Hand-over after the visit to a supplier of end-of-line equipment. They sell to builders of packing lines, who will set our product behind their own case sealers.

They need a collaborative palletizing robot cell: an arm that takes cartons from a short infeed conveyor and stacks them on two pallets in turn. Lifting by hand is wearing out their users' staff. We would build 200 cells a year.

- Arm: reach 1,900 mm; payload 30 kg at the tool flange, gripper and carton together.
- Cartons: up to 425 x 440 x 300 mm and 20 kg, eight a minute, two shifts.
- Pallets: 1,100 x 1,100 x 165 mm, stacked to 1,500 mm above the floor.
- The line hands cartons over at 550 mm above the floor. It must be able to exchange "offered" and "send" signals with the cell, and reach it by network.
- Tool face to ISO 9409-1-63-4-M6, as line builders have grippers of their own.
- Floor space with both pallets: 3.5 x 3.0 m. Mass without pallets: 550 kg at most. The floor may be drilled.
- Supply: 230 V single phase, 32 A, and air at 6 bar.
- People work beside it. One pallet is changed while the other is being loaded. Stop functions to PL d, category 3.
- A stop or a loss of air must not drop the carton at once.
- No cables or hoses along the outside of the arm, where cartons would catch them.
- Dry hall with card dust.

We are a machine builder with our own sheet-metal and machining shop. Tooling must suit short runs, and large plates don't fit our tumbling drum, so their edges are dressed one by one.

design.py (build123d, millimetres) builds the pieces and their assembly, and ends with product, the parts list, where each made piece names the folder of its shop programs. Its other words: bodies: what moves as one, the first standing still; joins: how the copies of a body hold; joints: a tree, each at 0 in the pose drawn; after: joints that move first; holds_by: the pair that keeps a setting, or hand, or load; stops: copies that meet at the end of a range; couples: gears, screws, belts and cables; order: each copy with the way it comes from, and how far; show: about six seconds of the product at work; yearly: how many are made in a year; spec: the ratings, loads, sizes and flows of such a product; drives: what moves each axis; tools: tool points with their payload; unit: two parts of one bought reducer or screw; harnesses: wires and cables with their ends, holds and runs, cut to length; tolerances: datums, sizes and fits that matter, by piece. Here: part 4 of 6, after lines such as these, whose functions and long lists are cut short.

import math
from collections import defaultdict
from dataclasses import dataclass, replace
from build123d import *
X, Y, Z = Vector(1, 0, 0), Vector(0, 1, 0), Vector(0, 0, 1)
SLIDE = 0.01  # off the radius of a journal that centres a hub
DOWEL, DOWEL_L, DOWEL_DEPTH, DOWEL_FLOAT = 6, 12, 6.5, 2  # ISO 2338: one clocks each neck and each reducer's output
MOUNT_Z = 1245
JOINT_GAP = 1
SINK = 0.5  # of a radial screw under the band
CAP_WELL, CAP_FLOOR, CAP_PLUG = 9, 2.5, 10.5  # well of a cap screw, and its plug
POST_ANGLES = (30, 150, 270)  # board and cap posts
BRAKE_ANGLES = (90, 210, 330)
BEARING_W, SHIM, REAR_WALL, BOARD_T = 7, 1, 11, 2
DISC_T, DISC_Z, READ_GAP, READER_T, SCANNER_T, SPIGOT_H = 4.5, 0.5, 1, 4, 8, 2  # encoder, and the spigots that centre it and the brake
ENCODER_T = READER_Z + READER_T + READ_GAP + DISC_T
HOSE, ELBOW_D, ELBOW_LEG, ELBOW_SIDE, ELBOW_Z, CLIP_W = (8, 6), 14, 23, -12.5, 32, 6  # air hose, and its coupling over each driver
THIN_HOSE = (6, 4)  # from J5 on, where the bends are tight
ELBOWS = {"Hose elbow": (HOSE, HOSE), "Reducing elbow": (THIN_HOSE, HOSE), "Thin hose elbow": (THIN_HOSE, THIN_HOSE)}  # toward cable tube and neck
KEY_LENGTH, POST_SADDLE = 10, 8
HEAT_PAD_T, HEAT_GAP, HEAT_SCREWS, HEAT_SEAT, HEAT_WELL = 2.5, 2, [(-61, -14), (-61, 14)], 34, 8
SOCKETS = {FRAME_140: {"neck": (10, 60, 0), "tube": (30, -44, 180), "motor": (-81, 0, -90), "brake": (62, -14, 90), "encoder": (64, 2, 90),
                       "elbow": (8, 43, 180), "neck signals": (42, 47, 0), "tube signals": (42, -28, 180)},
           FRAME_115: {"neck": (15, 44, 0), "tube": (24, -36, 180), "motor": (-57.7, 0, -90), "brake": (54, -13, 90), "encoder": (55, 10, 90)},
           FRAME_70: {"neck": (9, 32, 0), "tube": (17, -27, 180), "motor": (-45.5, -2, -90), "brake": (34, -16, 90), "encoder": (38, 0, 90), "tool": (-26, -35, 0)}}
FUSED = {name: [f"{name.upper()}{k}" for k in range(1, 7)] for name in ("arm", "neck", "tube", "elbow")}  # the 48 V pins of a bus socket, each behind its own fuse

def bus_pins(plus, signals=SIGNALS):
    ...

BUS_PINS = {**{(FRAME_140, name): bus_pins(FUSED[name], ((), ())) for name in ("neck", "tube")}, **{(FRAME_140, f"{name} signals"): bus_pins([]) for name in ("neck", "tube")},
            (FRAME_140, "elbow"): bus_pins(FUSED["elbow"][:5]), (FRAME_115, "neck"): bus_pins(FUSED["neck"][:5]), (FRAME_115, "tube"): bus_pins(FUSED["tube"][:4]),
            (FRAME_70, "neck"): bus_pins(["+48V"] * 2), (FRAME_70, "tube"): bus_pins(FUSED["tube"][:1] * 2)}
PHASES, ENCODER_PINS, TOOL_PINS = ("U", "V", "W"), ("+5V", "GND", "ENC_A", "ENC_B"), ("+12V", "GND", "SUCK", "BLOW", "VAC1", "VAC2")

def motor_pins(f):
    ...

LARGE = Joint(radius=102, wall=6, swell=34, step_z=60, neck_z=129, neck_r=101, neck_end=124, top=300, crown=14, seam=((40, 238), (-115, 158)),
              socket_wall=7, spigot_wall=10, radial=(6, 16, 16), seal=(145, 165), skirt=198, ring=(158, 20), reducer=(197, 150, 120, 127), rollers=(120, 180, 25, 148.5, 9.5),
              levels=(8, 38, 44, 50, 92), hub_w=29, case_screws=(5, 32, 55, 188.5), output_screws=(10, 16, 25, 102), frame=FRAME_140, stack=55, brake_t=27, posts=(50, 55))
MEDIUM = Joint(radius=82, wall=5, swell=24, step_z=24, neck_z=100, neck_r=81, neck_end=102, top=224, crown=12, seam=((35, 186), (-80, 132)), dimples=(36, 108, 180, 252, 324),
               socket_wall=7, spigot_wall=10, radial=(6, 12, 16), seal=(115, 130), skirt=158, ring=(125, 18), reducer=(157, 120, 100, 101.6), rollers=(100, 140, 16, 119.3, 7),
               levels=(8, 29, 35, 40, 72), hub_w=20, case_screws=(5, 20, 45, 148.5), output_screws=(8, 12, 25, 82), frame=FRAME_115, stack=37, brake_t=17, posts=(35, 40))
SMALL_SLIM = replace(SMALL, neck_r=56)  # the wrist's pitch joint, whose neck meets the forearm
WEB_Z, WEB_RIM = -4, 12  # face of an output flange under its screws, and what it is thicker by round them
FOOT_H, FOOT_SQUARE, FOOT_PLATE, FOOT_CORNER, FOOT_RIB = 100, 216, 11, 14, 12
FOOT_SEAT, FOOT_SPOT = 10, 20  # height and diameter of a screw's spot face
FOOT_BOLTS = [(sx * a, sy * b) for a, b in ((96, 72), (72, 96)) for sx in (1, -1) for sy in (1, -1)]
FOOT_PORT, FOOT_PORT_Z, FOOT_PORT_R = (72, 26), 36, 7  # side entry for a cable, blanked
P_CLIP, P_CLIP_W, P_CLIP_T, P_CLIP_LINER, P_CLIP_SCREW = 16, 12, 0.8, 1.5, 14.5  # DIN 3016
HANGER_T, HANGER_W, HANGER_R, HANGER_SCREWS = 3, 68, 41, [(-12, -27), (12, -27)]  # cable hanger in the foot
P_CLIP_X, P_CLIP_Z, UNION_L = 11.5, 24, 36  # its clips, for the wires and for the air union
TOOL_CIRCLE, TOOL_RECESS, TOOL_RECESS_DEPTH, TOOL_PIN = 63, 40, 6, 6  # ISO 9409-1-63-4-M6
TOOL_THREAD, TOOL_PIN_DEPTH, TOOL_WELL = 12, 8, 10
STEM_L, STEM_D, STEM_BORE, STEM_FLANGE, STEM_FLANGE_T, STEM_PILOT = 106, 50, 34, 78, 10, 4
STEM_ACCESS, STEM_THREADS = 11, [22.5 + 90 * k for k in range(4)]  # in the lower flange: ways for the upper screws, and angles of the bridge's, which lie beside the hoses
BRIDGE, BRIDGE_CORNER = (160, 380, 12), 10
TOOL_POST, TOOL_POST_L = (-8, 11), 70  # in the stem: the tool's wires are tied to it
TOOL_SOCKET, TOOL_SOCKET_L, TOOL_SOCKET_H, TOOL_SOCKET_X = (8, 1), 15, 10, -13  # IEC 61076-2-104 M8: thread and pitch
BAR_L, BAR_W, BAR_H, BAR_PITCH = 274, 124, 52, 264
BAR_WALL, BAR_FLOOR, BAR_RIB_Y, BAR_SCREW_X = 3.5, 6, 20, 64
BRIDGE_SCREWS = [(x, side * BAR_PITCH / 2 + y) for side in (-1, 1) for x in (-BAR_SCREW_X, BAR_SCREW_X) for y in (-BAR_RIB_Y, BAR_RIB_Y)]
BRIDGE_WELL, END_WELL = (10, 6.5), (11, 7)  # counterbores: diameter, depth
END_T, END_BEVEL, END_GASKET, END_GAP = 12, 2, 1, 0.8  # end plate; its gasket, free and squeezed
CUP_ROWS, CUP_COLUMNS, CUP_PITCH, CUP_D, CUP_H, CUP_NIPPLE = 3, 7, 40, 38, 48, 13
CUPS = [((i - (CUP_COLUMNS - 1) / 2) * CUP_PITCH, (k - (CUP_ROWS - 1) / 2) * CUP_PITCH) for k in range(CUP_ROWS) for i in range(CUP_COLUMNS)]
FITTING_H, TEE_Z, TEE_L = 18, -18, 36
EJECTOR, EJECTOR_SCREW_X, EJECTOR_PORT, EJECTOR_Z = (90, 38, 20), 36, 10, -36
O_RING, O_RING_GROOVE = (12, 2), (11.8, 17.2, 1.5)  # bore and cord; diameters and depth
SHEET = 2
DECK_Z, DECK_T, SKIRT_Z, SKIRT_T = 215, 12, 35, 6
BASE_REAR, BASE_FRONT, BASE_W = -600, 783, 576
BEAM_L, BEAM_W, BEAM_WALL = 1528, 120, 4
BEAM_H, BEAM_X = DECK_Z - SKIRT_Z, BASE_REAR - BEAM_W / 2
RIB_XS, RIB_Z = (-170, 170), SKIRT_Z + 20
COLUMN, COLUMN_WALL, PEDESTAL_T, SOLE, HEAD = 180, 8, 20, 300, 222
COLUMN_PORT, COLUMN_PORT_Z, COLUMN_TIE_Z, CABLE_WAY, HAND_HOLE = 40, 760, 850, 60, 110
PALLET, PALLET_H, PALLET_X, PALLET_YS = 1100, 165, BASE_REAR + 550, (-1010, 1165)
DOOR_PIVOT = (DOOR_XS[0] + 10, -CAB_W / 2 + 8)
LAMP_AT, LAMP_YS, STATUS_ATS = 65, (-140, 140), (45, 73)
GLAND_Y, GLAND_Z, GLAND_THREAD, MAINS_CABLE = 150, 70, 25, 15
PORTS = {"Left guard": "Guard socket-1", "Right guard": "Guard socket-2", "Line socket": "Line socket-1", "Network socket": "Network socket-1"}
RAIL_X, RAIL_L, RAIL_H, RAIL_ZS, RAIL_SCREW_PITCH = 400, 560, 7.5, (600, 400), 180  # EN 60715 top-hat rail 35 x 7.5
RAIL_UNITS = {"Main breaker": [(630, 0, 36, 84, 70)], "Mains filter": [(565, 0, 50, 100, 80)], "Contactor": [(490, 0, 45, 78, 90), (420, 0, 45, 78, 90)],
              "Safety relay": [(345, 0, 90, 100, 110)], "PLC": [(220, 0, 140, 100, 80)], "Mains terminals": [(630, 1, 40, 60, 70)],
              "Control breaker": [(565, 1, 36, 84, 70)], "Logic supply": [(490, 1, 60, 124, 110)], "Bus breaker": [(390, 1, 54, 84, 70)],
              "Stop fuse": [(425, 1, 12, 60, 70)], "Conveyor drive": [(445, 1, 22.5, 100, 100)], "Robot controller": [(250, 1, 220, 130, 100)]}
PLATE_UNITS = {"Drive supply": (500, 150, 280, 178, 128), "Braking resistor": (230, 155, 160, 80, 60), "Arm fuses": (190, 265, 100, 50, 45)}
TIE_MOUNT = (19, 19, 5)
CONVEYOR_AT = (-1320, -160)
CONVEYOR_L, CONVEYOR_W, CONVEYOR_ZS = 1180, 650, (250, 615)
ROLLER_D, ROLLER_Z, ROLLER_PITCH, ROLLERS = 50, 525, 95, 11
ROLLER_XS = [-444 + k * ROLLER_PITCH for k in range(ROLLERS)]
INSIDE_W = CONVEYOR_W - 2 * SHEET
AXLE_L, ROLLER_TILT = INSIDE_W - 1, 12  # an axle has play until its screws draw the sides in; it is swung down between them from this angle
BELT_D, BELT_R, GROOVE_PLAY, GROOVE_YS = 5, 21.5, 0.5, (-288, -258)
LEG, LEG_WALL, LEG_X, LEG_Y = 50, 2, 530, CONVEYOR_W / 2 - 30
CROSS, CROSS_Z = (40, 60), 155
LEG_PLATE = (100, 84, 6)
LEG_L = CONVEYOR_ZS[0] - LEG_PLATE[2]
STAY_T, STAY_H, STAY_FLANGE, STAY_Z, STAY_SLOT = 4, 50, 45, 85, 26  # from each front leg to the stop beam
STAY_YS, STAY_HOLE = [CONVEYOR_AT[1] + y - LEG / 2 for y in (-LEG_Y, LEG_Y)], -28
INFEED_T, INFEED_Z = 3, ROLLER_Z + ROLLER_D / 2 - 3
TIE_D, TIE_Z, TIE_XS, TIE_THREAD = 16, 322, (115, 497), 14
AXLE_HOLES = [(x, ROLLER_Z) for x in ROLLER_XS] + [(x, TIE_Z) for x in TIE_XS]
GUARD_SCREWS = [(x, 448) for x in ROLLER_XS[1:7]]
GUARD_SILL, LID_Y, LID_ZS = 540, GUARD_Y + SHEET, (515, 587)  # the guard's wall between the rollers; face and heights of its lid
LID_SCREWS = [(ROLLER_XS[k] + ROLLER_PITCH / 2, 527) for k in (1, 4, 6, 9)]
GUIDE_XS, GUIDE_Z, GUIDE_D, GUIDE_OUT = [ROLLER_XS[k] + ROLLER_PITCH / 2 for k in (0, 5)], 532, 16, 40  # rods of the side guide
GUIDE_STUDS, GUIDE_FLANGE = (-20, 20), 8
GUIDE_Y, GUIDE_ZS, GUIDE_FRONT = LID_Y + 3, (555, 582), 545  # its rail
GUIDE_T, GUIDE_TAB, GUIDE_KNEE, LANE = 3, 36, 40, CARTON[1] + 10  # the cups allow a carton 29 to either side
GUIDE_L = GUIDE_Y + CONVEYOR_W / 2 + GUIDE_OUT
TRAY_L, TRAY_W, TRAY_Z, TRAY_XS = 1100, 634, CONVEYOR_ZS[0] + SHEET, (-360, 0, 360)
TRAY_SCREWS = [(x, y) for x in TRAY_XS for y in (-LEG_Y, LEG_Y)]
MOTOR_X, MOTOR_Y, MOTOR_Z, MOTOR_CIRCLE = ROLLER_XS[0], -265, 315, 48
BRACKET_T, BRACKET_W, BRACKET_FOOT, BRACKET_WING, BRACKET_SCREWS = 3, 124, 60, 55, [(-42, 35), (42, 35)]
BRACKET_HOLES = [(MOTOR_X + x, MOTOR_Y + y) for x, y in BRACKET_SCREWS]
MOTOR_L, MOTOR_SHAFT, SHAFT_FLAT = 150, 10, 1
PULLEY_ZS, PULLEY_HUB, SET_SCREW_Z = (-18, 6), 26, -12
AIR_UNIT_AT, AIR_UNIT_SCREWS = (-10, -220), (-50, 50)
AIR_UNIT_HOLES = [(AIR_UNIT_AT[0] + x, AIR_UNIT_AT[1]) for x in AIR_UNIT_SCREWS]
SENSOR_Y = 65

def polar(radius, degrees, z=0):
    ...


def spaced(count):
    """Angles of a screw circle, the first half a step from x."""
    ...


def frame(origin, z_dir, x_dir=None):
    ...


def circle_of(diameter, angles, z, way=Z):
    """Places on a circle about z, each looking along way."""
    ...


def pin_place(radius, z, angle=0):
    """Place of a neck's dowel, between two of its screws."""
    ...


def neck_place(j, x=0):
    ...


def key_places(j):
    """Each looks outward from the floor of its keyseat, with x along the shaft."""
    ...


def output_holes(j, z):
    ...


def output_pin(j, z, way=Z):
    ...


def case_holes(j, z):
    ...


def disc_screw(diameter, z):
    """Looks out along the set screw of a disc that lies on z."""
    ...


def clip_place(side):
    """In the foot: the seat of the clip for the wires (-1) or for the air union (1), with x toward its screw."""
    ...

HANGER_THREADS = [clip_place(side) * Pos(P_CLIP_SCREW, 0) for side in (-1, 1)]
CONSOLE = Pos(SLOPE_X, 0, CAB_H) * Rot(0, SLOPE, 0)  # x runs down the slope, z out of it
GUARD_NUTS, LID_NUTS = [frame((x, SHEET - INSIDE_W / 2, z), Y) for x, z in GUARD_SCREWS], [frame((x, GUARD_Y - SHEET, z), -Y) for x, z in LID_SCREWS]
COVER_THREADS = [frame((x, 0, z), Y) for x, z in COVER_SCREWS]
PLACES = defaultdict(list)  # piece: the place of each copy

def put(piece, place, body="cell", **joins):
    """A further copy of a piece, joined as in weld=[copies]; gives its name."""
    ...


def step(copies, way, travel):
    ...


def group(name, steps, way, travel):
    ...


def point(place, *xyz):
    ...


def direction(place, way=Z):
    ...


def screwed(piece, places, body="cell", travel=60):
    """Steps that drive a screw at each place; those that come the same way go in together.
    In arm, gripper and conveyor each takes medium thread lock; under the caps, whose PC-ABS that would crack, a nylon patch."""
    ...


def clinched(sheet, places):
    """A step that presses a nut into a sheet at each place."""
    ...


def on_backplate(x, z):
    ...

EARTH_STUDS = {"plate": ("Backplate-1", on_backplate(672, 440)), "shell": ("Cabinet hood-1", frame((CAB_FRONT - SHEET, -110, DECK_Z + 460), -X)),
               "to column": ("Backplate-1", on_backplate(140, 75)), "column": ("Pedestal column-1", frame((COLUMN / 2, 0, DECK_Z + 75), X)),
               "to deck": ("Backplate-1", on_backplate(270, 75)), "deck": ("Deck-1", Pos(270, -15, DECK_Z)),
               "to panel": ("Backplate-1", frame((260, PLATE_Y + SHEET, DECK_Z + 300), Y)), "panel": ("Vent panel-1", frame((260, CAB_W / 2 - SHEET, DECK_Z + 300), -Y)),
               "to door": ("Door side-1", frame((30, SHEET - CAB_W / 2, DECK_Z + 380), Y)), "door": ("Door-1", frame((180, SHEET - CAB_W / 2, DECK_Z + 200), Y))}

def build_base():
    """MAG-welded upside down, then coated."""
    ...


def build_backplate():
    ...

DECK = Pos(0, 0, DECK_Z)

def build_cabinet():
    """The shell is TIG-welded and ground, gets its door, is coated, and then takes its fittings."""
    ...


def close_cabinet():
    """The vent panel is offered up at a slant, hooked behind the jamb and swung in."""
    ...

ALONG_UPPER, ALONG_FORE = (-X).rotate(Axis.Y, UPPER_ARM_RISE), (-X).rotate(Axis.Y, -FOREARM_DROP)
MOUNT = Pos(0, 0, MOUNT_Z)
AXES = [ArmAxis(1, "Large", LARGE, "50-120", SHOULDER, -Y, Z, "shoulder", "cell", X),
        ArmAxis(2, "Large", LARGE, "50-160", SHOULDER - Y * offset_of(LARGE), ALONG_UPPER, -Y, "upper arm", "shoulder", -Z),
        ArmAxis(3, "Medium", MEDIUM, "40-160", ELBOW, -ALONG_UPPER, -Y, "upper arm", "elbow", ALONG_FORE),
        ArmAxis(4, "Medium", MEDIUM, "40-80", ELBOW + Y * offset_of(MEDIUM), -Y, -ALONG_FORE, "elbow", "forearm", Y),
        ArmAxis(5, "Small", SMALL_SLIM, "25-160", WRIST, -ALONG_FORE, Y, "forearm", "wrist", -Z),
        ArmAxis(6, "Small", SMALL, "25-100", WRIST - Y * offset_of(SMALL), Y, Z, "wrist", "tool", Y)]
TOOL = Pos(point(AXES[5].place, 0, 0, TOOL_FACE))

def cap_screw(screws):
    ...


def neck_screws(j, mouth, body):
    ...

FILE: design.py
def build_joint(a):
    """One joint as it leaves the bench, without its cap."""
    j, f, at, size, back = a.joint, a.joint.frame, a.place, a.size, a.to_cap
    case, output, rotor = a.case_body, a.output_body, f"{a.name} rotor"
    cup = put(f"{size} motor carrier", at, case)
    shaft = put(f"{size} rotor shaft", at, rotor)
    plate_z = j.back_z + 0.5
    disc = put(f"Bearing plate {a.motor}", at * Pos(0, 0, plate_z), case, press=[cup])
    # Pressing closes the plate to a transition fit on the front bearing. Each bearing lies between a shoulder of the shaft and one of its seat, and locates the rotor one way.
    front, rear = ([put(f"Rotor bearing {a.kit} inner ring", at * Pos(0, 0, z), rotor, press=[shaft]), put(f"Rotor bearing {a.kit} outer ring", at * Pos(0, 0, z), case)]
                   for z in (j.front_z - BEARING_W, j.wall_z))
    gears = [put(f"Reducer {a.unit} case", at, case), put(f"Reducer {a.unit} output", a.output_place, output)]
    tube = put(f"{size} cable tube", a.output_place, output, glue=[gears[1]])
    encoder, collar = at * Pos(0, 0, j.encoder_z), at * Pos(0, 0, j.collar_z)
    bearing = []
    if j.rollers:
        bearing = [step([put(f"{size} main bearing {side} {part}", at, body) for side, body in (("inner", output), ("outer", case))], -back, 50) for part in ("shim", "ring")]
        bearing.append(step(put(f"{size} bearing cup", at, case), -back, 50))
    # For service, two set screws free the encoder; then the brake lifts off, and the reducer draws off the wave generator with its cable tube.
    drive = [step(cup, back, 20), step(put(f"Bearing shim {a.kit}", at * Pos(0, 0, j.wall_z + BEARING_W), case), -back, 150), step(put(f"{size} stator", at, case, glue=[cup]), -back, 150),
             *group(f"{a.name} rotor", [step(shaft, back, 20), step(put(f"{size} rotor magnets", at, rotor, glue=[shaft]), -back, 120), step(front, -back, 60), step(rear, back, 60),
                                        step([put(f"Key {f.key[0]}", at * p, rotor, press=[shaft]) for p in key_places(j)], a.neck, 40), step(disc, -back, 60)], -back, 200),
             step(put(f"Reducer {a.unit} wave generator", at, rotor), -back, 80), step(put(f"Circlip {f.journal}", at * Pos(0, 0, j.cam_zs[0] - f.circlip[0]), rotor, snap=[shaft]), -back, 80),
             step(put(f"Rotor collar {a.kit}", collar, rotor, press=[shaft]), -back, 80),
             *group(f"{a.name} reducer", [step(gears, back, 20), step(tube, -back, 230), *bearing,
                                          step(put(f"V-ring {a.kit}", collar, output, press=[tube]), back, 180)], -back, 230),  # stretched on
             step([put(f"{size} brake", at, case), put(f"{size} brake disc", at, rotor)], back, 60),
             step([put(f"Encoder {a.kit} {part}", encoder, body) for part, body in (("scanner", case), ("rotor disc", rotor), ("output disc", output))], back, 30),
             *screwed("Set screw M3x6", [encoder * disc_screw(f.disc[0] + 12 - 2 * SLIDE, DISC_Z)], rotor, 40),
             *screwed("Set screw M3x6", [encoder * disc_screw(f.tube[1] + 12 - 4 * SLIDE, ENCODER_T - DISC_T)], output, 40),
             *screwed(f"Cap screw M4x{j.brake_t + SCANNER_T + 5}", [encoder * p for p in circle_of(f.brake_circle, BRAKE_ANGLES, SCANNER_T)], case)]
    shell = put("Wrist pitch housing" if j is SMALL_SLIM else f"{size} housing", at, case)
    steps = [step(shell, back, 20), *group(f"{a.name} drive", drive, -back, 240),
             *screwed(cap_screw(j.case_screws), [at * p for p in case_holes(j, j.head_z)], case, 70),
             step(put(f"{size} lip seal", at, case, press=[a.copy("bearing cup") if j.rollers else shell]), -back, 20),
             step(put("Joint dowel", a.output_place * output_pin(j, j.out_z - DOWEL_L / 2)[0], output, press=gears[1:]), -back, 30)]
    if a.number == 1:
        foot = put("Arm foot", MOUNT)
        steps += [step(foot, -Z, 30), step(put("Port plug", frame((0, -83, MOUNT_Z + FOOT_PORT_Z), -Y, X), press=[foot]), -Y, 40)]
    else:
        steps += [step(put("Tool flange" if a.number == 6 else f"{size} output flange", a.output_place, output), -back, 30)]
    steps += screwed(cap_screw(j.output_screws), [a.output_place * p for p in output_holes(j, WEB_Z)], output, 130)
    steps += screwed(f"Standoff M4x{j.posts[0]}", [at * p for p in circle_of(f.post_circle, POST_ANGLES, j.brake_z)], case, 90)
    if j is LARGE:
        bridge = put("Heat bridge", at * Pos(0, 0, j.brake_z), case)
        steps += [step(bridge, back, 90), *screwed("Cap screw M4x40", [at * Pos(*p, j.brake_z + HEAT_SEAT) for p in HEAT_SCREWS], case),
                  step(put("Gap pad", at * Pos(0, 0, j.board_z - HEAT_GAP), case, glue=[bridge]), back, 30)]
    steps += [step(put(f"Driver board {a.motor}", at * Pos(0, 0, j.board_z), case), back, 50)]
    steps += screwed(f"Standoff M4x{j.posts[1]}", [at * p for p in circle_of(f.post_circle, POST_ANGLES, j.board_z + BOARD_T)], case)
    steps += [step(put("Post saddle", at * Pos(0, -f.post_circle / 2, j.saddle_z), case, clamp=steps[-1]["put"][2:]), back, 40)]
    return steps


def build_hanger():
    """The arm's wires and hose end here: in plugs on a short tail, which tucks into the foot for transport, and in a push-in union."""
    steps = [step(put("Cable hanger", MOUNT), -Z, 110), *screwed("Cap screw M5x12", [MOUNT * frame((x, y, FOOT_H + WEB_Z - HANGER_T), -Z) for x, y in HANGER_SCREWS], travel=120)]
    for side, thread in zip((-1, 1), HANGER_THREADS):
        band = put("P-clip band", MOUNT * clip_place(side))
        liner = put("P-clip liner", MOUNT * clip_place(side))
        union = [step(put("Hose union", MOUNT * Pos(P_CLIP_X, 0, P_CLIP_Z), clamp=[liner]), -Z, 40)] if side > 0 else []
        steps += [*group(f"clip {band[-1]}", [step([band, liner], Z, 20), *union], -Z, 60),
                  {"put": [put("Cap screw M5x12", MOUNT * thread * Pos(0, 0, 2 * P_CLIP_T))], "path": [Y * 30, -Z * 60]}]
    return steps


def build_arm():
    """Built and tested on the bench, from the foot outward; each spigot is screwed round its socket and banded. Then it is lifted onto the pedestal, and plugged in through the hand hole."""
    j1, j2, j3, j4, j5, j6 = AXES
    forearm = frame(point(j4.place, 0, 0, -JOINT_GAP), ALONG_FORE, Y)

    def fasten(j, mouth, body, band_piece, on):
        strip = put(band_piece, mouth * Pos(0, 0, 0.3 - j.band_w), body, glue=[on])
        pin = mouth * pin_place(j.band_r - SINK - DOWEL_L, -j.band_w / 2)
        return [step(put("Joint dowel", pin, body, press=[on]), direction(pin), 30), *neck_screws(j, mouth, body),
                {"put": [strip], "in_place": "wound"}]  # sprung open and closed on transfer tape, which peels off for service

    def neck(a, band_piece, on):
        return fasten(a.joint, a.place * neck_place(a.joint, a.joint.neck_end), a.case_body, band_piece, on)

    arm = [*group("J1", build_joint(j1) + build_hanger(), Z, 40), *group("J2", build_joint(j2), -Y, 150), *neck(j1, "Large band", "Large housing-1"),
           step(put("Upper arm", frame(j2.centre + ALONG_UPPER * LARGE.neck_end, ALONG_UPPER, Y), "upper arm"), ALONG_UPPER, 60), *neck(j2, "Large band", "Large housing-2"),
           *group("J3", build_joint(j3), ALONG_UPPER, 60), *neck(j3, "Medium band", "Medium housing-1"),
           *group("J4", build_joint(j4), Y, 60), *neck(j4, "Medium band", "Medium housing-2"),
           step(put("Forearm", forearm, "forearm"), ALONG_FORE, 60), *fasten(MEDIUM, forearm * frame((0, 0, 0), -Z, X), "forearm", "Medium band", "Forearm-1"),
           *group("J5", build_joint(j5), ALONG_FORE, 60), *neck(j5, "Slim band", "Wrist pitch housing-1"),
           *group("J6", build_joint(j6), -Y, 60), *neck(j6, "Small band", "Small housing-1"), *close_arm()]
    # Neck and swelling leave 110 over the foot's screws: they take a short bit in the torque wrench.
    return [*group("arm", arm, Z, 150), *[{"put": [put("Cap screw M10x25", MOUNT * Pos(x, y, FOOT_SEAT))], "path": [Z * 35, (x, y, 0)]} for x, y in FOOT_BOLTS]]


def in_joint(a, radius, angle, z):
    return point(a.place, *polar(radius, angle, z))


def neck_post(a):
    """The standoff over the board that is nearest to the neck."""
    j = a.joint
    piece, foot = f"Standoff M4x{j.posts[1]}", in_joint(a, j.frame.post_circle / 2, POST_ANGLES[0], j.board_z + BOARD_T)
    return f"{piece}-{next(n for n, place in enumerate(PLACES[piece], 1) if (place.position - foot).length < 1)}"


def close_arm():
    """In each joint both hoses are pushed into their coupling, which is then clipped to its post."""
    steps = []
    for a, shell in zip(AXES, HOUSINGS):
        j, elbow = a.joint, put(a.elbow, a.elbow_place, a.case_body)
        clip = put("Elbow clip", a.place * Rot(0, 0, POST_ANGLES[0]) * Pos(j.frame.post_circle / 2, 0, j.board_z + ELBOW_Z), a.case_body, clamp=[neck_post(a), elbow])
        steps += group(f"{a.name} coupling", [step(elbow, a.to_cap, 20), step(clip, direction(a.elbow_place, -X), 30)], a.to_cap, 50)
        steps += [step(put(f"{a.size} cap gasket", a.place, a.case_body, glue=[shell]), a.to_cap, 150), step(put(f"{a.size} cap", a.place, a.case_body), a.to_cap, 150),
                  *screwed("Button screw M4x8", [a.place * p for p in circle_of(j.frame.post_circle, POST_ANGLES, j.post_top + CAP_FLOOR)], a.case_body),
                  step([put("Cap plug", a.place * p, a.case_body, press=[a.copy("cap")]) for p in circle_of(j.frame.post_circle, POST_ANGLES, j.top)], a.to_cap, 10)]
    return steps


HOUSINGS = ["Large housing-1", "Large housing-2", "Medium housing-1", "Medium housing-2", "Wrist pitch housing-1", "Small housing-1"]
BRIDGE_PLACE = TOOL * Pos(0, 0, -STEM_L)
UNDER_BRIDGE = BRIDGE_PLACE * Pos(0, 0, -BRIDGE[2])
TOOL_SOCKET_PLACE = BRIDGE_PLACE * Pos(TOOL_SOCKET_X, 0)
BAR_PLACES = [UNDER_BRIDGE * Rot(0, 0, turn) * Pos(0, -BAR_PITCH / 2) for turn in (0, 180)]
EJECTOR_PLACES = [bar * frame((0, BAR_W / 2, EJECTOR_Z), Y, -X) for bar in BAR_PLACES]


def build_gripper():
    stem = TOOL * Rot(0, 0, 90)
    steps = [step(put("Gripper bridge", BRIDGE_PLACE, "tool"), Z, 20), step(put("Air fitting", BRIDGE_PLACE, "tool"), Z, 20), step(put("Air tee", UNDER_BRIDGE, "tool"), -Z, 20),
             step(put("Tool socket", TOOL_SOCKET_PLACE, "tool"), Z, 40), *screwed(f"Standoff M4x{TOOL_POST_L}", [BRIDGE_PLACE * Pos(*TOOL_POST)], "tool")]
    for k, (at, ejector) in enumerate(zip(BAR_PLACES, EJECTOR_PLACES)):
        bar = [step(put("Suction bar", at, "tool"), Z, 20)]
        for way in (X, -X):
            end = at * frame(way * BAR_L / 2 - Z * BAR_H / 2, way, Y)
            bar += [step(put("Bar gasket", end, "tool"), direction(end), 20), step(put("Bar end plate", end * Pos(0, 0, END_GAP), "tool"), direction(end), 20),
                    *screwed("Cap screw M6x16", [end * Pos(y, 0, END_GAP + END_T - END_WELL[1]) for y in (-BAR_RIB_Y, BAR_RIB_Y)], "tool")]
        bar += [step(put("O-ring", ejector * Pos(0, 0, O_RING_GROOVE[2] / 2), "tool"), direction(ejector), 20), step(put("Ejector", ejector, "tool"), direction(ejector), 30),
                *screwed("Cap screw M4x25", [ejector * Pos(x, 0, EJECTOR[2]) for x in (-EJECTOR_SCREW_X, EJECTOR_SCREW_X)], "tool")]
        for x, y in CUPS:
            bar.append(step([put("Suction cup nipple", at * Pos(x, y, -BAR_H), "tool"), put("Suction cup", at * Pos(x, y, -BAR_H - CUP_NIPPLE), "tool")], -Z, 80))
        steps += group(f"suction bar {k + 1}", bar, -Z, 40)
    steps += screwed("Cap screw M5x12", [BRIDGE_PLACE * Pos(x, y, -BRIDGE_WELL[1]) for x, y in BRIDGE_SCREWS], "tool")
    return [step(put("Dowel pin", stem * Pos(TOOL_CIRCLE / 2, 0, TOOL_PIN_DEPTH - 17), "tool", press=["Tool flange-1"]), -Z, 20), step(put("Gripper stem", stem, "tool"), -Z, 30),
            *screwed("Cap screw M6x20", [TOOL * p for p in circle_of(TOOL_CIRCLE, spaced(4), -STEM_FLANGE_T, -Z)], "tool", 140),
            *group("gripper", steps, -Z, TOOL_POST_L + 20), *screwed("Cap screw M6x20", [UNDER_BRIDGE * p for p in circle_of(TOOL_CIRCLE, STEM_THREADS, 0, -Z)], "tool", 140)]


# ---------------------------------------------------------------- conveyor
CONVEYOR = Pos(*CONVEYOR_AT, 0)


def across(x, y, z, x_dir=X):
    return CONVEYOR * frame((x, y, z), Y, x_dir)


MOTOR_PLACE, SENSOR_PLACE = across(MOTOR_X, MOTOR_Y, MOTOR_Z, Z) * Rot(180, 0, 0), across(TIE_XS[1], SENSOR_Y, TIE_Z)
AIR_UNIT_PLACE, BRACKET_PLACE = CONVEYOR * Pos(*AIR_UNIT_AT, TRAY_Z), CONVEYOR * Pos(MOTOR_X, MOTOR_Y, TRAY_Z + SHEET)


GUIDE_CLAMPS = [CONVEYOR * frame((x, -CONVEYOR_W / 2, GUIDE_Z), -Y, X) for x in GUIDE_XS]


def build_roller_bed():
    """Each roller is put, near end first, through the endless belts that lie in the open guard, and swung down; it comes out alone the same way, once guide and lid are off."""
    guard = put("Belt guard", CONVEYOR)
    steps = [*group("belt guard", [step(guard, Z, 20), *[{"put": clinched(guard, [CONVEYOR * p for p in nuts])["put"], "path": [direction(nuts[0]) * 20, Z * 160]} for nuts in (GUARD_NUTS, LID_NUTS)]], X, CONVEYOR_L),
             *screwed("Button screw M4x6", [CONVEYOR * frame((x, -CONVEYOR_W / 2, z), -Y) for x, z in GUARD_SCREWS])]
    for k, x in enumerate(ROLLER_XS):
        belt = put("Roller belt", across(x - ROLLER_PITCH, GROOVE_YS[k % 2], ROLLER_Z)) if k else put("Drive belt", across(MOTOR_X, GROOVE_YS[0], MOTOR_Z, Z))
        steps += [{"put": [put("Roller", across(x, 0, ROLLER_Z), f"roller {k + 1}"), put("Roller axle", across(x, 0, ROLLER_Z))],
                   "turn": {"at": point(CONVEYOR, x, -AXLE_L / 2, ROLLER_Z + 8), "axis": X, "angle": ROLLER_TILT}, "path": [(Y * 90).rotate(Axis.X, ROLLER_TILT), Z * 150]},
                  {"put": [belt], "in_place": "threaded"}]
    # The drive belt is rolled onto the pulley from the open rear, before the cover goes on.
    return [*steps, *screwed("Cap screw M6x12", [CONVEYOR * frame(Vector(x, 0, z) + way * CONVEYOR_W / 2, way) for way in (-Y, Y) for x, z in AXLE_HOLES]),
            step(put("Pulley cover", BRACKET_PLACE), -X, 150), {"put": [put("Button screw M4x6", BRACKET_PLACE * p * Pos(0, 0, SHEET)) for p in COVER_THREADS], "path": [Y * 40, -X * 150]},
            step(put("Guard lid", CONVEYOR), Z, 120), {"put": [put("Button screw M4x6", across(x, LID_Y, z)) for x, z in LID_SCREWS], "path": [Y * 160, Z * 100]}]


def build_guide():
    rods = [put("Guide rod", across(x, GUIDE_Y, GUIDE_Z)) for x in GUIDE_XS]
    web = put("Guide web", CONVEYOR)
    return [step(rods, -Y, GUIDE_L), step([put("Guide clamp", place, clamp=[rod]) for place, rod in zip(GUIDE_CLAMPS, rods)], -Y, 60),
            *screwed("Lock nut", [place * Pos(x, 0, GUIDE_FLANGE) for place in GUIDE_CLAMPS for x in GUIDE_STUDS]),
            {"group": "guide", "steps": [step(web, Z, 20), step(put("Guide rail", CONVEYOR, weld=[web]), Y, 20)]}, {"put": ["@guide"], "path": [Y * 20, Z * 110]},
            {"put": [put("Cap screw M6x12", across(x, GUIDE_Y + GUIDE_T, GUIDE_Z)) for x in GUIDE_XS], "path": [Y * 160, Z * 100]}]

def build_conveyor():
    sides = [put(name, CONVEYOR * Pos(0, y)) for name, y in (("Conveyor near side", -CONVEYOR_W / 2), ("Conveyor far side", CONVEYOR_W / 2))]
    steps = [step(sides, Z, 20), step([put("Clinch stud", place * Pos(x, 0, -SHEET), press=sides[:1]) for place in GUIDE_CLAMPS for x in GUIDE_STUDS], Y, 90),
             *[clinched(side, [CONVEYOR * frame((x, y, CONVEYOR_ZS[0]), -Z) for x in TRAY_XS]) for side, y in zip(sides, (-LEG_Y, LEG_Y))]]
    for x in (-LEG_X, LEG_X):
        pads = [put("Leg plate", CONVEYOR * Pos(x, way * (INSIDE_W - LEG_PLATE[1]) / 2, LEG_L), weld=[side]) for way, side in zip((-1, 1), sides)]
        legs = [put("Conveyor leg", CONVEYOR * Pos(x, y), weld=[pad]) for y, pad in zip((-LEG_Y, LEG_Y), pads)]
        steps += [step(pads, -Z, 30), step(legs, -Z, 30), step(put("Cross member", across(x, LEG / 2 - LEG_Y, CROSS_Z), weld=legs), -Z, 200)]
    stays = [Pos(BEAM_X - BEAM_W / 2, y, STAY_Z) for y in STAY_YS]
    steps += [step([put("Conveyor stay", place, weld=[leg]) for place, leg in zip(stays, legs)], -Y, 30),
              step(put("Infeed plate", CONVEYOR * Pos(0, 0, INFEED_Z - INFEED_T), weld=sides), -X, 150)]
    pulley = across(MOTOR_X, GROOVE_YS[0], MOTOR_Z, Z) * Rot(180, 0, 0)
    drive = [step(put("Motor bracket", BRACKET_PLACE), Z, 20),
             step([put("Gear motor", MOTOR_PLACE), put("Gear motor shaft", MOTOR_PLACE, "pulley")], Y, 120),
             *screwed("Button screw M4x8", [MOTOR_PLACE * p for p in circle_of(MOTOR_CIRCLE, spaced(4), BRACKET_T)]),
             step(put("Drive pulley", pulley, "pulley"), -Y, 40), *screwed("Set screw M5x8", [pulley * frame((MOTOR_SHAFT / 2 - SHAFT_FLAT + 8, 0, SET_SCREW_Z), X)], "pulley")]
    tray = put("Conveyor tray", CONVEYOR * Pos(0, 0, TRAY_Z))
    screws = (("Button screw M4x8", BRACKET_HOLES, BRACKET_T), ("Button screw M4x8", AIR_UNIT_HOLES, 0), ("Button screw M4x6", TRAY_SCREWS, 0))
    steps += [*group("tray", [step(tray, Z, 20), clinched(tray, [CONVEYOR * frame((*p, TRAY_Z), -Z) for p in BRACKET_HOLES])], -X, 1200),
              *group("roller drive", drive, -X, 250), step(put("Air unit", AIR_UNIT_PLACE), -Z, 260),
              {"put": [put(piece, CONVEYOR * Pos(*p, TRAY_Z + SHEET + lift)) for piece, holes, lift in screws for p in holes], "path": [Z * 200, X * CONVEYOR_L]}]
    rods = [put("Tie rod", across(x, 0, TIE_Z)) for x in TIE_XS]
    steps += [step(rods[0], X, 520), *group("sensor rod", [step(rods[1], X, 20), step(put("Carton sensor", SENSOR_PLACE), Y, 300),
                                                          *screwed("Set screw M5x8", [SENSOR_PLACE * frame((TIE_D / 2 + 8, 0, 0), X)])], X, 200)]
    return [*group("conveyor", steps + build_roller_bed() + build_guide(), -X, 100), *screwed("Cap screw M6x12", [place * frame((-STAY_T, STAY_HOLE, 0), -X) for place in stays])]


def under_console(s, y, along):
    return "Cabinet hood-1", DECK * CONSOLE * frame((s, y, -SHEET), -Z, along), [-Z * 125, Y * 500]


def on_tray(y, way):
    return "Conveyor tray-1", frame((CONVEYOR_AT[0] + TRAY_L / 2 - 20, y, TRAY_Z + SHEET * (way == Z)), way, X), [way * 10, X * 50, Z * 500]


def in_column(wall, shift):
    return "Pedestal column-1", frame(wall * (COLUMN / 2 - COLUMN_WALL) + shift + Z * (DECK_Z + PEDESTAL_T + COLUMN_TIE_Z), -wall, Z), [-wall * 80, Y * 300]


def on_column(z):
    return "Pedestal column-1", frame((40, -COLUMN / 2, DECK_Z + z), -Y, X), [-Y * 20, -X * 170, Y * 400]


# What each tie mount sticks on, its place with x along the cable, and its way in
TIE_MOUNTS = {"bus": in_column(-Y, -Z * 30), "column hose": in_column(X, Y * 36), "buttons": under_console(400, -170, X), "stop": under_console(450, 168, X), "lamps": under_console(LAMP_AT + 60, 0, -X),
              "cord": ("Deck-1", Pos(560, GLAND_Y, DECK_Z), [Z * 120, Y * 200]), "Conveyor motor": on_tray(-120, Z), "Carton sensor": on_tray(-98, Z), "tray hose": on_tray(AIR_UNIT_PLACE.position.Y, -Z),
              "Air switch": on_tray(-145, -Z), **{name: on_column(z) for name, z in zip(PORTS, (480, 640, 560, 400))},
              "tool": ("Gripper bridge-1", UNDER_BRIDGE * frame((-62, 0, 0), -Z, -X), [-Z * 150])}
*CELL_MOUNTS, TOOL_MOUNT = [{"put": [put("Tie mount", place, "tool" if name == "tool" else "cell", glue=[on])], "path": path} for name, (on, place, path) in TIE_MOUNTS.items()]
ORDER = [*build_base(), *build_backplate(), *build_cabinet(), *build_conveyor(), *CELL_MOUNTS, *build_arm(), *build_gripper(), TOOL_MOUNT, *close_cabinet(),
         step([put("Pallet", Pos(PALLET_X, y)) for y in PALLET_YS], X, 1400),
         step(put("Carton", UNDER_BRIDGE * Pos(-20, 0, -BAR_H - CUP_NIPPLE - CUP_H), "tool"), -Z, 40)]


# ================================================================ wiring and air
# 230 V 32 A: cord, terminals, isolator, main breaker, filter; from there over both contactors to the drive supply, and over the control breaker to the logic supply.
# 48 V: drive supply (125 A), bus breaker (100 A), controller (chopper and braking resistor), arm fuses, the plugs under the foot, then with screened CAN from driver to driver, "Bus 1" to "Bus 6".
#   J2 at its full 3 kW takes 68 A; with J3 lifting and J1 starting, 125 A for under a second; the mean square of a cycle is 55 A.
#   Up to J4 each of the wires in parallel has a fuse at both ends: 20 A on AWG14 (29 A), 10 A on AWG16 (22 A). Of the pairs of AWG18 (16 A), that to J5 has 10 A a wire, that to J6 12 A in all.
#   Each driver feeds its motor, switches its brake and reads its encoder; it makes 12 V, 5 V and 3.3 V from LOGIC. That of J6 works the ejectors and reads their vacuum switches.
#   The resistor takes 6.8 kW (126 A) at the chopper's 54 V.
# 48 V 3.15 A: from the stop fuse over a delayed output of the safety relay. This is HOLD, the only feed of the brake coils.
# 24 V 10 A: logic supply to controller and conveyor drive, each fused at 6 A, and to PLC, safety relay, guard sockets, screen and fan, each at 2 A. Its 0 V meets the arm's GND in the controller.
#   The controller gives LOGIC (2 A at most), so encoders, CAN and vacuum switches live through every stop. STO, the only feed of the gates, comes over another delayed output of the safety relay.
#   The PLC reads buttons, carton sensor and air pressure, drives the lamps, commands the conveyor drive, and talks to the controller by Ethernet. It has no part in safety.
# Each of these opens two monitored channels of the safety relay: the stop button, the site's stop button at either pallet, and the controller (ARM OK), which checks force, speed and zones
#   against both encoders of each joint. Each pallet has a scanner with its own pair of outputs: it may be entered only while the controller's safe zone (CLEAR) has the arm off that side.
#   The braking resistor's thermostat trips the relay too. Then the controller halts the arm; half a second later HOLD opens and the brakes close, while the motors still hold the arm.
#   0.2 s after that STO and both contactors open, so torque is off.
# Air, 6 bar from the site: air unit, the union in the foot, "Air 1" to "Air 7" with a coupling under each cap, tee, both ejectors; 300 l/min arrive with 4.5 bar, and the ejectors need 4.
#   Their suction valves are open without current and a non-return valve shuts in the vacuum, so neither a stop nor a loss of air drops the carton at once.
CUTS = {  # free lengths of each harness's runs, in their order
    "Mains cord": [64, 830, 555], "Isolator feed": [145], "Breaker feed": [105], "Filter feed": [90], "Contactor feed": [82], "Contactor link": [95],
    "Drive supply feed": [350], "Control breaker feed": [105], "Logic supply feed": [100], "Plate earth": [64], "Shell earth": [205],
    "Filter earth": [125], "Drive supply earth": [130], "Logic supply earth": [165], "Bus breaker feed": [113], "48 V link": [137], "Arm fuses feed": [35], "Chopper": [140],
    "Column earth": [95], "Deck earth": [100], "Door earth": [470], "Panel earth": [340], "Control": [60, 60, 60, 60, 130, 60, 60, 46, 47],
    "Stop fuse feed": [44], "Stop feed": [210], "Stop lines": [210], "Safe signals": [210], "Thermostat": [490],
    "Buttons": [480, 110, 65, 65, 65, 100, 42, 42, 42, 42], "Lamps": [390, 195, 195, 105, 75], "Stop button": [470, 90], "Screen supply": [520],
    "Screen data": [530], "PLC data": [260], "Conveyor drive feed": [46], "Conveyor command": [260], "Fan": [270],
    "Left guard": [475, 395], "Right guard": [620, 400], "Line socket": [540, 265], "Network socket": [395, 280], "Conveyor motor": [1135, 1950], "Carton sensor": [160, 2065], "Air switch": [605, 2020],
    "J1 motor": [170], "J1 brake": [85], "J1 encoder": [75], "J2 motor": [170], "J2 brake": [85], "J2 encoder": [75], "J3 motor": [130], "J3 brake": [70], "J3 encoder": [60],
    "J4 motor": [130], "J4 brake": [70], "J4 encoder": [60], "J5 motor": [116], "J5 brake": [70], "J5 encoder": [60], "J6 motor": [116], "J6 brake": [70], "J6 encoder": [60],
    "Arm cable": [290, 100, 505, 80, 80, 80], "Bus 1": [70, 75, 75, 68, 425, 43, 70], "Bus 2": [80, 135, 520, 43, 70], "Bus 3": [85, 1075, 58], "Bus 4": [35, 440, 60], "Bus 5": [36, 1013, 55], "Bus 6": [28, 320, 52],
    "Tool": [55, 292, 29], "Gripper": [60, 85, 85], "Air feed": [480, 2225, 190], "Air 1": [372], "Air 2": [470], "Air 3": [1045], "Air 4": [365], "Air 5": [973], "Air 6": [285], "Air 7": [312],
    "Ejector hose 1": [32], "Ejector hose 2": [32],
}
BUS_AMPS, MAINS_AMPS = (100, 100, 42, 34, 17, 8.5), 29
LINK_WAYS = [("neck", "tube"), ("elbow", "neck"), *[("tube", "neck")] * 3]  # the sockets by which each bus leaves one driver and reaches the next
PATCH_CABLE = [{"kind": "Cat6 patch cable", "d": 5.5, "from": "a", "to": "b"}]
PHASE_COLOURS, SIGNAL_COLOURS = ("brown", "black", "grey"), ("red", "black", "white", "green", "yellow", "violet")


def harness(name, after, ends, runs, holds=None, cover=None, **content):
    lengths, laid = iter(CUTS.get(name, ())), []
    for run in runs:
        words = run if isinstance(run, dict) else {"via": run}
        *before, last = words["via"]
        laid.append({**words, **({"cover": cover} if cover else {}), "via": [*[x for stop in before for x in ([stop, next(lengths, 0)] if isinstance(stop, str) else [stop])], last]})
    return {"name": name, "after": after, "ends": ends, "holds": holds or {}, "runs": laid, **content}


def end_on(copy, by, place, **words):
    """Its wires leave along the place's z, in a row along its x."""
    return {"on": copy, "by": by, "at": place.position, "out": direction(place), "row": direction(place, X), **words}


def tied(mount, bundle):
    place = TIE_MOUNTS[mount][1]
    return {"tie": f"Tie mount-{list(TIE_MOUNTS).index(mount) + 1}", "at": point(place, 0, 0, TIE_MOUNT[2] + bundle / 2 + 0.3), "along": direction(place, X)}


def straight(nets, size, colours, amps, start="a", finish="b"):
    """Wires from pin to like pin."""
    return [[net, f"{start}.{pin}", f"{finish}.{pin}", f"{size} {colour}", amps] for pin, (net, colour) in enumerate(zip(nets, colours), 1)]


def cable(kind, nets, amps, **words):
    return [{"kind": kind, "from": "a", "to": "b", "cores": [[net, str(pin), str(pin), colour, amps] for pin, (net, colour) in enumerate(nets.items(), 1)], **words}]


# ---------------------------------------------------------------- in the arm
def board_of(a):
    return f"Driver board {a.motor}-{2 - a.number % 2}"


def socket_of(a, name, **words):
    return {"board": board_of(a), "ref": f"J{list(SOCKETS[a.joint.frame]).index(name) + 1}", **words}


def joint_leads(a):
    """Motor, brake and encoder reach their sockets round the board's edge."""
    j, f, after = a.joint, a.joint.frame, board_of(a)
    size, amps = {"Large": ("AWG12 PTFE", 15), "Medium": ("AWG14 PTFE", 10.5), "Small": ("AWG18 PTFE", 4)}[a.size]
    (x, y, _), edge, high = SOCKETS[f]["motor"], -f.board[0] / 2 - f.board[2] - 9, j.board_z + {"Large": 46, "Medium": 40, "Small": 29}[a.size]
    leads = [harness(f"{a.name} motor", after, {"a": end_on(a.copy("stator"), "lead", a.place * frame((3 - f.stator / 2, 0, j.lead_z - 1), -X, Y), pitch=1), "b": socket_of(a, "motor", fitted_in_place=True, keyed="by length")},
                     [["a", point(a.place, edge, 0, j.lead_z + 15), point(a.place, edge, y, high - 10), point(a.place, (edge + x) / 2, y, high), "b"]],
                     cover="sleeve", wires=straight(motor_pins(f), size, [PHASE_COLOURS[PHASES.index(net)] for net in motor_pins(f)], amps))]
    for name, copy, z, wires in (("brake", a.copy("brake"), j.encoder_z - 5, straight(("HOLD", "BRAKE"), "AWG24 PTFE", SIGNAL_COLOURS, 0.4)),
                                 ("encoder", f"Encoder {a.kit} scanner-{(a.number - 1) % 4 + 1}", j.encoder_z + 3, straight(ENCODER_PINS, "AWG28 PTFE", SIGNAL_COLOURS, 0.1))):
        x, y, _ = SOCKETS[f][name]
        angle, edge = math.degrees(math.atan2(y, x)), f.board[0] / 2 - f.board[2] + 6
        leads.append(harness(f"{a.name} {name}", after, {"a": end_on(copy, "lead", a.place * frame(polar(f.brake / 2, angle, z), polar(1, angle), polar(1, angle + 90))), "b": socket_of(a, name)},
                             [["a", in_joint(a, edge, angle, j.board_z), in_joint(a, edge - 4, angle, j.board_z + 18), "b"]], cover="twisted", wires=wires))
    return leads


def neck_way(a):
    """From a tie on the post over the neck, down past the motor to the neck's axis."""
    j, f = a.joint, a.joint.frame
    angle, radius, out = POST_ANGLES[0] + {"Large": 9, "Medium": 9, "Small": 5}[a.size], f.carrier / 2, 11 if j is LARGE else 8
    tie = {"tie": neck_post(a), "at": in_joint(a, f.post_circle / 2 + (8 if j is MEDIUM else 7), angle, j.board_z + 20), "along": -a.to_cap}
    side = f.tube[0] * 0.18
    return tie, [in_joint(a, radius + out, angle, j.board_z - 8), point(a.place, radius + 12, side + 8, j.neck_z + 18), point(a.place, j.neck_end - 3, side, j.neck_z)]


def tube_way(a, angle, share=0.2):
    """Through the cable tube, from the board to the output."""
    j = a.joint
    return [in_joint(a, j.frame.tube[0] * share, angle, z) for z in (j.board_z - 6, j.out_z + 15)]


def saddle_way(a, bundle_r):
    """From a tie on the post's saddle into the cable tube."""
    y, z = POST_SADDLE + bundle_r - a.joint.frame.post_circle / 2, a.joint.saddle_z
    tie = {"tie": f"Post saddle-{a.number}", "at": point(a.place, 0, y, z), "along": direction(a.place, -X)}
    return tie, [point(a.place, 0.45 * y, 0.55 * y, z - 2), point(a.place, 0.12 * y, 0.2 * y, z - 18), *tube_way(a, 270)]


def bus_end(a, name, end):
    """The plugs at one end of a bus with the nets of their pins, the tie beside them, the runs to it, and the way from there out of the joint."""
    j, f = a.joint, a.joint.frame
    plugs = {key: socket for key, socket in ((end, name), (f"{end} signals", f"{name} signals")) if socket in SOCKETS[f]}
    tie, way = saddle_way(a, {"Large": 8.3, "Medium": 5.8, "Small": 3.8}[a.size]) if name == "tube" else neck_way(a)
    loop = lambda socket: [] if name == "tube" else [(point(a.place, *SOCKETS[f][socket][:2], j.board_z + (76 if j is LARGE else 56)) + tie["at"]) / 2]
    return ({key: socket_of(a, socket, keyed="by length", fitted_in_place=name == "tube") for key, socket in plugs.items()}, {key: BUS_PINS[f, socket] for key, socket in plugs.items()},
            tie, [[key, *loop(socket), f"tie {end}"] for key, socket in plugs.items()], way)


def bus_content(number, first, second):
    """The power pairs, both stop lines, the logic's feed and the CAN cable; first and second give the nets of the plugs at both ends."""
    size, amps = ("AWG14", "AWG14", "AWG16", "AWG16", "AWG18", "AWG18")[number - 1], BUS_AMPS[number - 1]
    pins = lambda *nets: list(zip(*[[(f"{end}.{pin}", net) for end, row in plugs.items() for pin, net in enumerate(row, 1) if net in nets] for plugs in (first, second)]))
    plus = pins("+48V", *[net for nets in FUSED.values() for net in nets])
    load = round(amps / len(plus), 1)
    lines = ((plus, f"{size} silicone red", load), (pins("GND")[:len(plus)], f"{size} silicone black", load),
             (pins("STO"), "AWG22 silicone yellow", 0.2), (pins("HOLD"), "AWG22 silicone violet", 2), (pins("LOGIC"), "AWG22 silicone orange", 0.9))
    (a, row_a), (b, row_b) = (list(plugs.items())[-1] for plugs in (first, second))
    cores = [[net, str(row_a.index(net) + 1), str(row_b.index(net) + 1), colour, 0.1] for net, colour in (("CANH", "white"), ("CANL", "blue"))]
    return {"wires": [[">".join(dict.fromkeys((net_a, net_b))), pin_a, pin_b, kind, current] for pairs, kind, current in lines for (pin_a, net_a), (pin_b, net_b) in pairs],
            "cables": [{"kind": "2x0.14 screened twisted pair robot cable", "d": 2.7, "from": a, "to": b, "cores": [*cores, ["GND", str(len(row_a)), str(len(row_b)), "screen", 0]]}]}


def bus_link(k, leaves, arrives):
    a, b = AXES[k - 1], AXES[k]
    (ends_a, nets_a, tie_a, runs_a, way_a), (ends_b, nets_b, tie_b, runs_b, way_b) = bus_end(a, leaves, "a"), bus_end(b, arrives, "b")
    link = {"via": ["tie a", *way_a, *way_b[::-1], "tie b"], **({} if "tube" in (leaves, arrives) else {"cover": "braid"})}  # loose where it twists
    return harness(f"Bus {k + 1}", f"@{b.name}", ends_a | ends_b, [*runs_a, link, *[run[::-1] for run in runs_b]], {"tie a": tie_a, "tie b": tie_b}, **bus_content(k + 1, nets_a, nets_b))


def bus_feed():
    """The arm's wires are clamped in its foot, and end in three plugs that pass J1's cable tube; the cabinet's cable meets them behind the column's hand hole."""
    ends, nets, tie, runs, way = bus_end(AXES[0], "tube", "b")
    plugs = {"left": bus_pins(FUSED["arm"][:3], ((), ())), "right": bus_pins(FUSED["arm"][3:], ((), ())), "signals": bus_pins([])}

    def inline(other, out):
        return {name: {"by": f"{kind}-Fit 2x3", "at": Vector(x, -45, MOUNT_Z - 110), "out": out, "row": X, "mates": f"{other}.{name}", "keyed": "by its label", "after": "@arm"}
                for name, kind, x in zip(plugs, ("Mega", "Mega", "Micro"), (-20, 20, 0))}

    clip = {"by": "P-clip liner-1", "at": point(MOUNT, -P_CLIP_X, 0, P_CLIP_Z), "along": Z}
    arm = harness("Bus 1", "Cable hanger-1", ends | inline("Arm cable", Z), [*[[name, "fork"] for name in plugs], ["fork", "clip", *way[::-1], "tie b"], *[run[::-1] for run in runs]],
                  {"fork": {"at": point(MOUNT, -5, -25, -35), "along": Z + Y / 2}, "clip": clip, "tie b": tie}, **bus_content(1, plugs, nets))
    port, fork = DECK_Z + PEDESTAL_T + COLUMN_PORT_Z, {"at": (165, -100, DECK_Z + RAIL_ZS[1] + 90), "along": Z}
    feeds = {"a": terminal("Arm fuses-1", "front", pitch=7), "a signals": terminal("Robot controller-1", "front", -85, by="Micro-Fit 2x3", rise=24)}
    return [arm, harness("Arm cable", CELL_MOUNTS[-1]["put"][0], feeds | inline("Bus 1", -Z),
                         [{"via": ["a", "fork"], "cover": "ties"}, ["a signals", "fork"], {"via": ["fork", (160, -70, port - 110), (COLUMN / 2 + 15, 0, port - 8), (COLUMN / 2 - 40, -10, port), "column"], "cover": "ties"},
                          *[["column", name] for name in plugs]], {"fork": fork, "column": tied("bus", 16)},
                         **bus_content(1, {"a": bus_pins(FUSED["arm"], ((), ())), "a signals": plugs["signals"]}, plugs))]


def tool_leads():
    """Six loose wires take J6's twist between two ties, and end in a plug in the stem; the gripper has a socket, with leads to both ejectors."""
    a, colours, fitted = AXES[5], dict(zip(TOOL_PINS, SIGNAL_COLOURS)), TOOL_MOUNT["put"][0]
    tie, way = saddle_way(a, 1.8)
    post = {"tie": f"Standoff M4x{TOOL_POST_L}-1", "at": point(BRIDGE_PLACE * Pos(*TOOL_POST), 0, -5.3, TOOL_POST_L - 4), "along": -Z, "after": fitted}
    arm = harness("Tool", "@J6", {"a": socket_of(a, "tool", fitted_in_place=True), "b": end_on("Tool socket-1", "M8 6", TOOL_SOCKET_PLACE * Pos(0, 0, TOOL_SOCKET_H), after=fitted)},
                  [["a", "saddle", *way, "post", "b"]], {"saddle": tie, "post": post}, wires=straight(TOOL_PINS, "AWG26 PTFE", SIGNAL_COLOURS, 0.3))
    ends, runs, wires = {"a": end_on("Tool socket-1", "lead", TOOL_SOCKET_PLACE * frame((0, 0, -TOOL_SOCKET_L), -Z), pitch=0.8)}, [["a", "fork"]], []
    for k, (name, way) in enumerate((("near", X), ("far", -X))):
        ends[name] = end_on(f"Ejector-{k + 1}", "M8 5", EJECTOR_PLACES[k] * frame(way * EJECTOR[0] / 2 + Vector(0, 12, EJECTOR[2] / 2), way, Y), keyed="by length")
        runs.append(["fork", name])
        wires += [[net, f"a.{TOOL_PINS.index(net) + 1}", f"{name}.{pin}", f"AWG28 PTFE {colours[net]}", 0.1] for pin, net in enumerate((*TOOL_PINS[:4], TOOL_PINS[4 + k]), 1)]
    return [arm, harness("Gripper", TOOL_MOUNT["put"][0], ends, runs, {"fork": tied("tool", 4)}, "sleeve", wires=wires)]


def hose(name, after, a, b, way=(), holds=None, size=HOSE):
    return harness(name, after, {"a": a, "b": b}, [["a", *way, "b"]], holds, cables=[{"kind": "white PU hose {}x{}".format(*size), "d": size[0], "from": "a", "to": "b"}])


def hose_end(a, name):
    """A mouth of a joint's coupling, and the way from it out of the joint."""
    j, out = a.joint, -X if name == "tube" else -Z
    way = tube_way(a, 120, 0.24) if name == "tube" else [point(a.elbow_place, 0, 0, j.neck_z - j.board_z), point(a.place, j.neck_end - 3, -0.22 * j.frame.tube[0], j.neck_z)]
    return end_on(f"{a.elbow}-{sum(b.elbow == a.elbow for b in AXES[:a.number])}", "fitting", a.elbow_place * frame(out * ELBOW_LEG, out)), way


def under_base(y):
    """From the conveyor's end down to the floor, and along it under the base."""
    return [(BEAM_X - BEAM_W / 2 - 18, y, TRAY_Z - 50), (BEAM_X - BEAM_W / 2 - 22, y, 60), (BEAM_X, y, 10), (RIB_XS[0], y, 10)]


def air_line():
    """Each length goes in beside its bus, as the next joint is fitted."""
    holds = {name: tied(name, HOSE[0]) for name in ("tray hose", "column hose")}
    (first, rise), (last, drop) = hose_end(AXES[0], "tube"), hose_end(AXES[5], "tube")
    way = ["tray hose", *under_base(AIR_UNIT_PLACE.position.Y)[:2], (BEAM_X - 30, -290, 10), (BASE_REAR, -190, 10), (RIB_XS[0], -160, 25),
           (-20, -10, 70), (0, 0, DECK_Z), (0, 0, DECK_Z + 60), "column hose"]
    union = lambda out, **words: end_on("Hose union-1", "fitting", MOUNT * frame(Vector(P_CLIP_X, 0, P_CLIP_Z) + out * UNION_L / 2, out), **words)
    hoses = [hose("Air feed", CELL_MOUNTS[-1]["put"][0], end_on("Air unit-1", "fitting", AIR_UNIT_PLACE * frame((75, 0, -15), X)), union(-Z, after="@arm"), way, holds),
             hose("Air 1", "@clip 2", union(Z), first, rise[::-1])]
    for a, b, (leaves, arrives) in zip(AXES, AXES[1:], LINK_WAYS):
        (start, way_a), (finish, way_b) = hose_end(a, leaves), hose_end(b, arrives)
        hoses.append(hose(f"Air {b.number}", f"@{b.name}", start, finish, way_a + way_b[::-1], size=ELBOWS[b.elbow][1]))
    return [*hoses, hose("Air 7", "@J6", last, end_on("Air fitting-1", "fitting", BRIDGE_PLACE * Pos(0, 0, FITTING_H), after=TOOL_MOUNT["put"][0]), drop, size=THIN_HOSE),
            *[hose(f"Ejector hose {k}", f"@suction bar {k}", end_on("Air tee-1", "fitting", UNDER_BRIDGE * frame(way * TEE_L / 2 + Z * TEE_Z, way)),
                   end_on(f"Ejector-{k}", "fitting", EJECTOR_PLACES[k - 1] * Pos(0, TEE_Z - EJECTOR_Z, EJECTOR[2])), size=THIN_HOSE) for k, way in ((1, -Y), (2, Y))]]


# ---------------------------------------------------------------- in the cabinet
def terminal(copy, side, along=0, depth=52, by="ferrule", pitch=5, rise=0):
    """A row of terminals on the top, bottom or front of a unit on the backplate."""
    piece, number = copy.rsplit("-", 1)
    x, level, _, height, front = PLATE_UNITS[piece] if piece in PLATE_UNITS else RAIL_UNITS[piece][int(number) - 1]
    spot, way = {"top": ((along, height / 2, depth), Y), "bottom": ((along, -height / 2, depth), -Y), "front": ((along, rise, front), Z)}[side]
    return end_on(copy, by, on_backplate(x, level if piece in PLATE_UNITS else RAIL_ZS[level]) * frame(spot, way, X), **({"pitch": pitch} if by == "ferrule" else {"keyed": "by its label"}))


def jumper(name, a, b, wires, after="Robot controller-1", way=(), cover=None):
    return harness(name, after, {"a": a, "b": b}, [["a", *way, "b"]], cover=cover, wires=wires)


def earth(size="2.5 mm2"):
    return straight(["PE"], size, ["green-yellow"], 0)


def stud(name, out):
    place = EARTH_STUDS[name][1]
    return {"on": f"Earth stud-{PLACES['Earth stud'].index(place) + 1}", "by": "ring M6", "at": point(place, 0, 0, 1), "out": out, "row": direction(place)}


def earth_straps():
    """The coats insulate, so each part of the cabinet has a strap. The arm's bare foot lies on the masked pedestal head; the conveyor has 24 V only."""
    straps = (("column", Z, Z, "Robot controller-1", ()), ("deck", -Z, Y, "Robot controller-1", ()), ("door", -Z, Z, "@cabinet", [(DOOR_PIVOT[0] - 40, DOOR_PIVOT[1] + 45, DECK_Z + 290), (DOOR_PIVOT[0] + 70, DOOR_PIVOT[1] + 50, DECK_Z + 290)]),
              ("panel", -Z, -Z, "@vent panel", [(260, 140, DECK_Z + 160)]))
    return [jumper(f"{name.title()} earth", stud(f"to {name}", leaves), stud(name, arrives), earth("2.5 mm2 flex"), after, way) for name, leaves, arrives, after, way in straps]
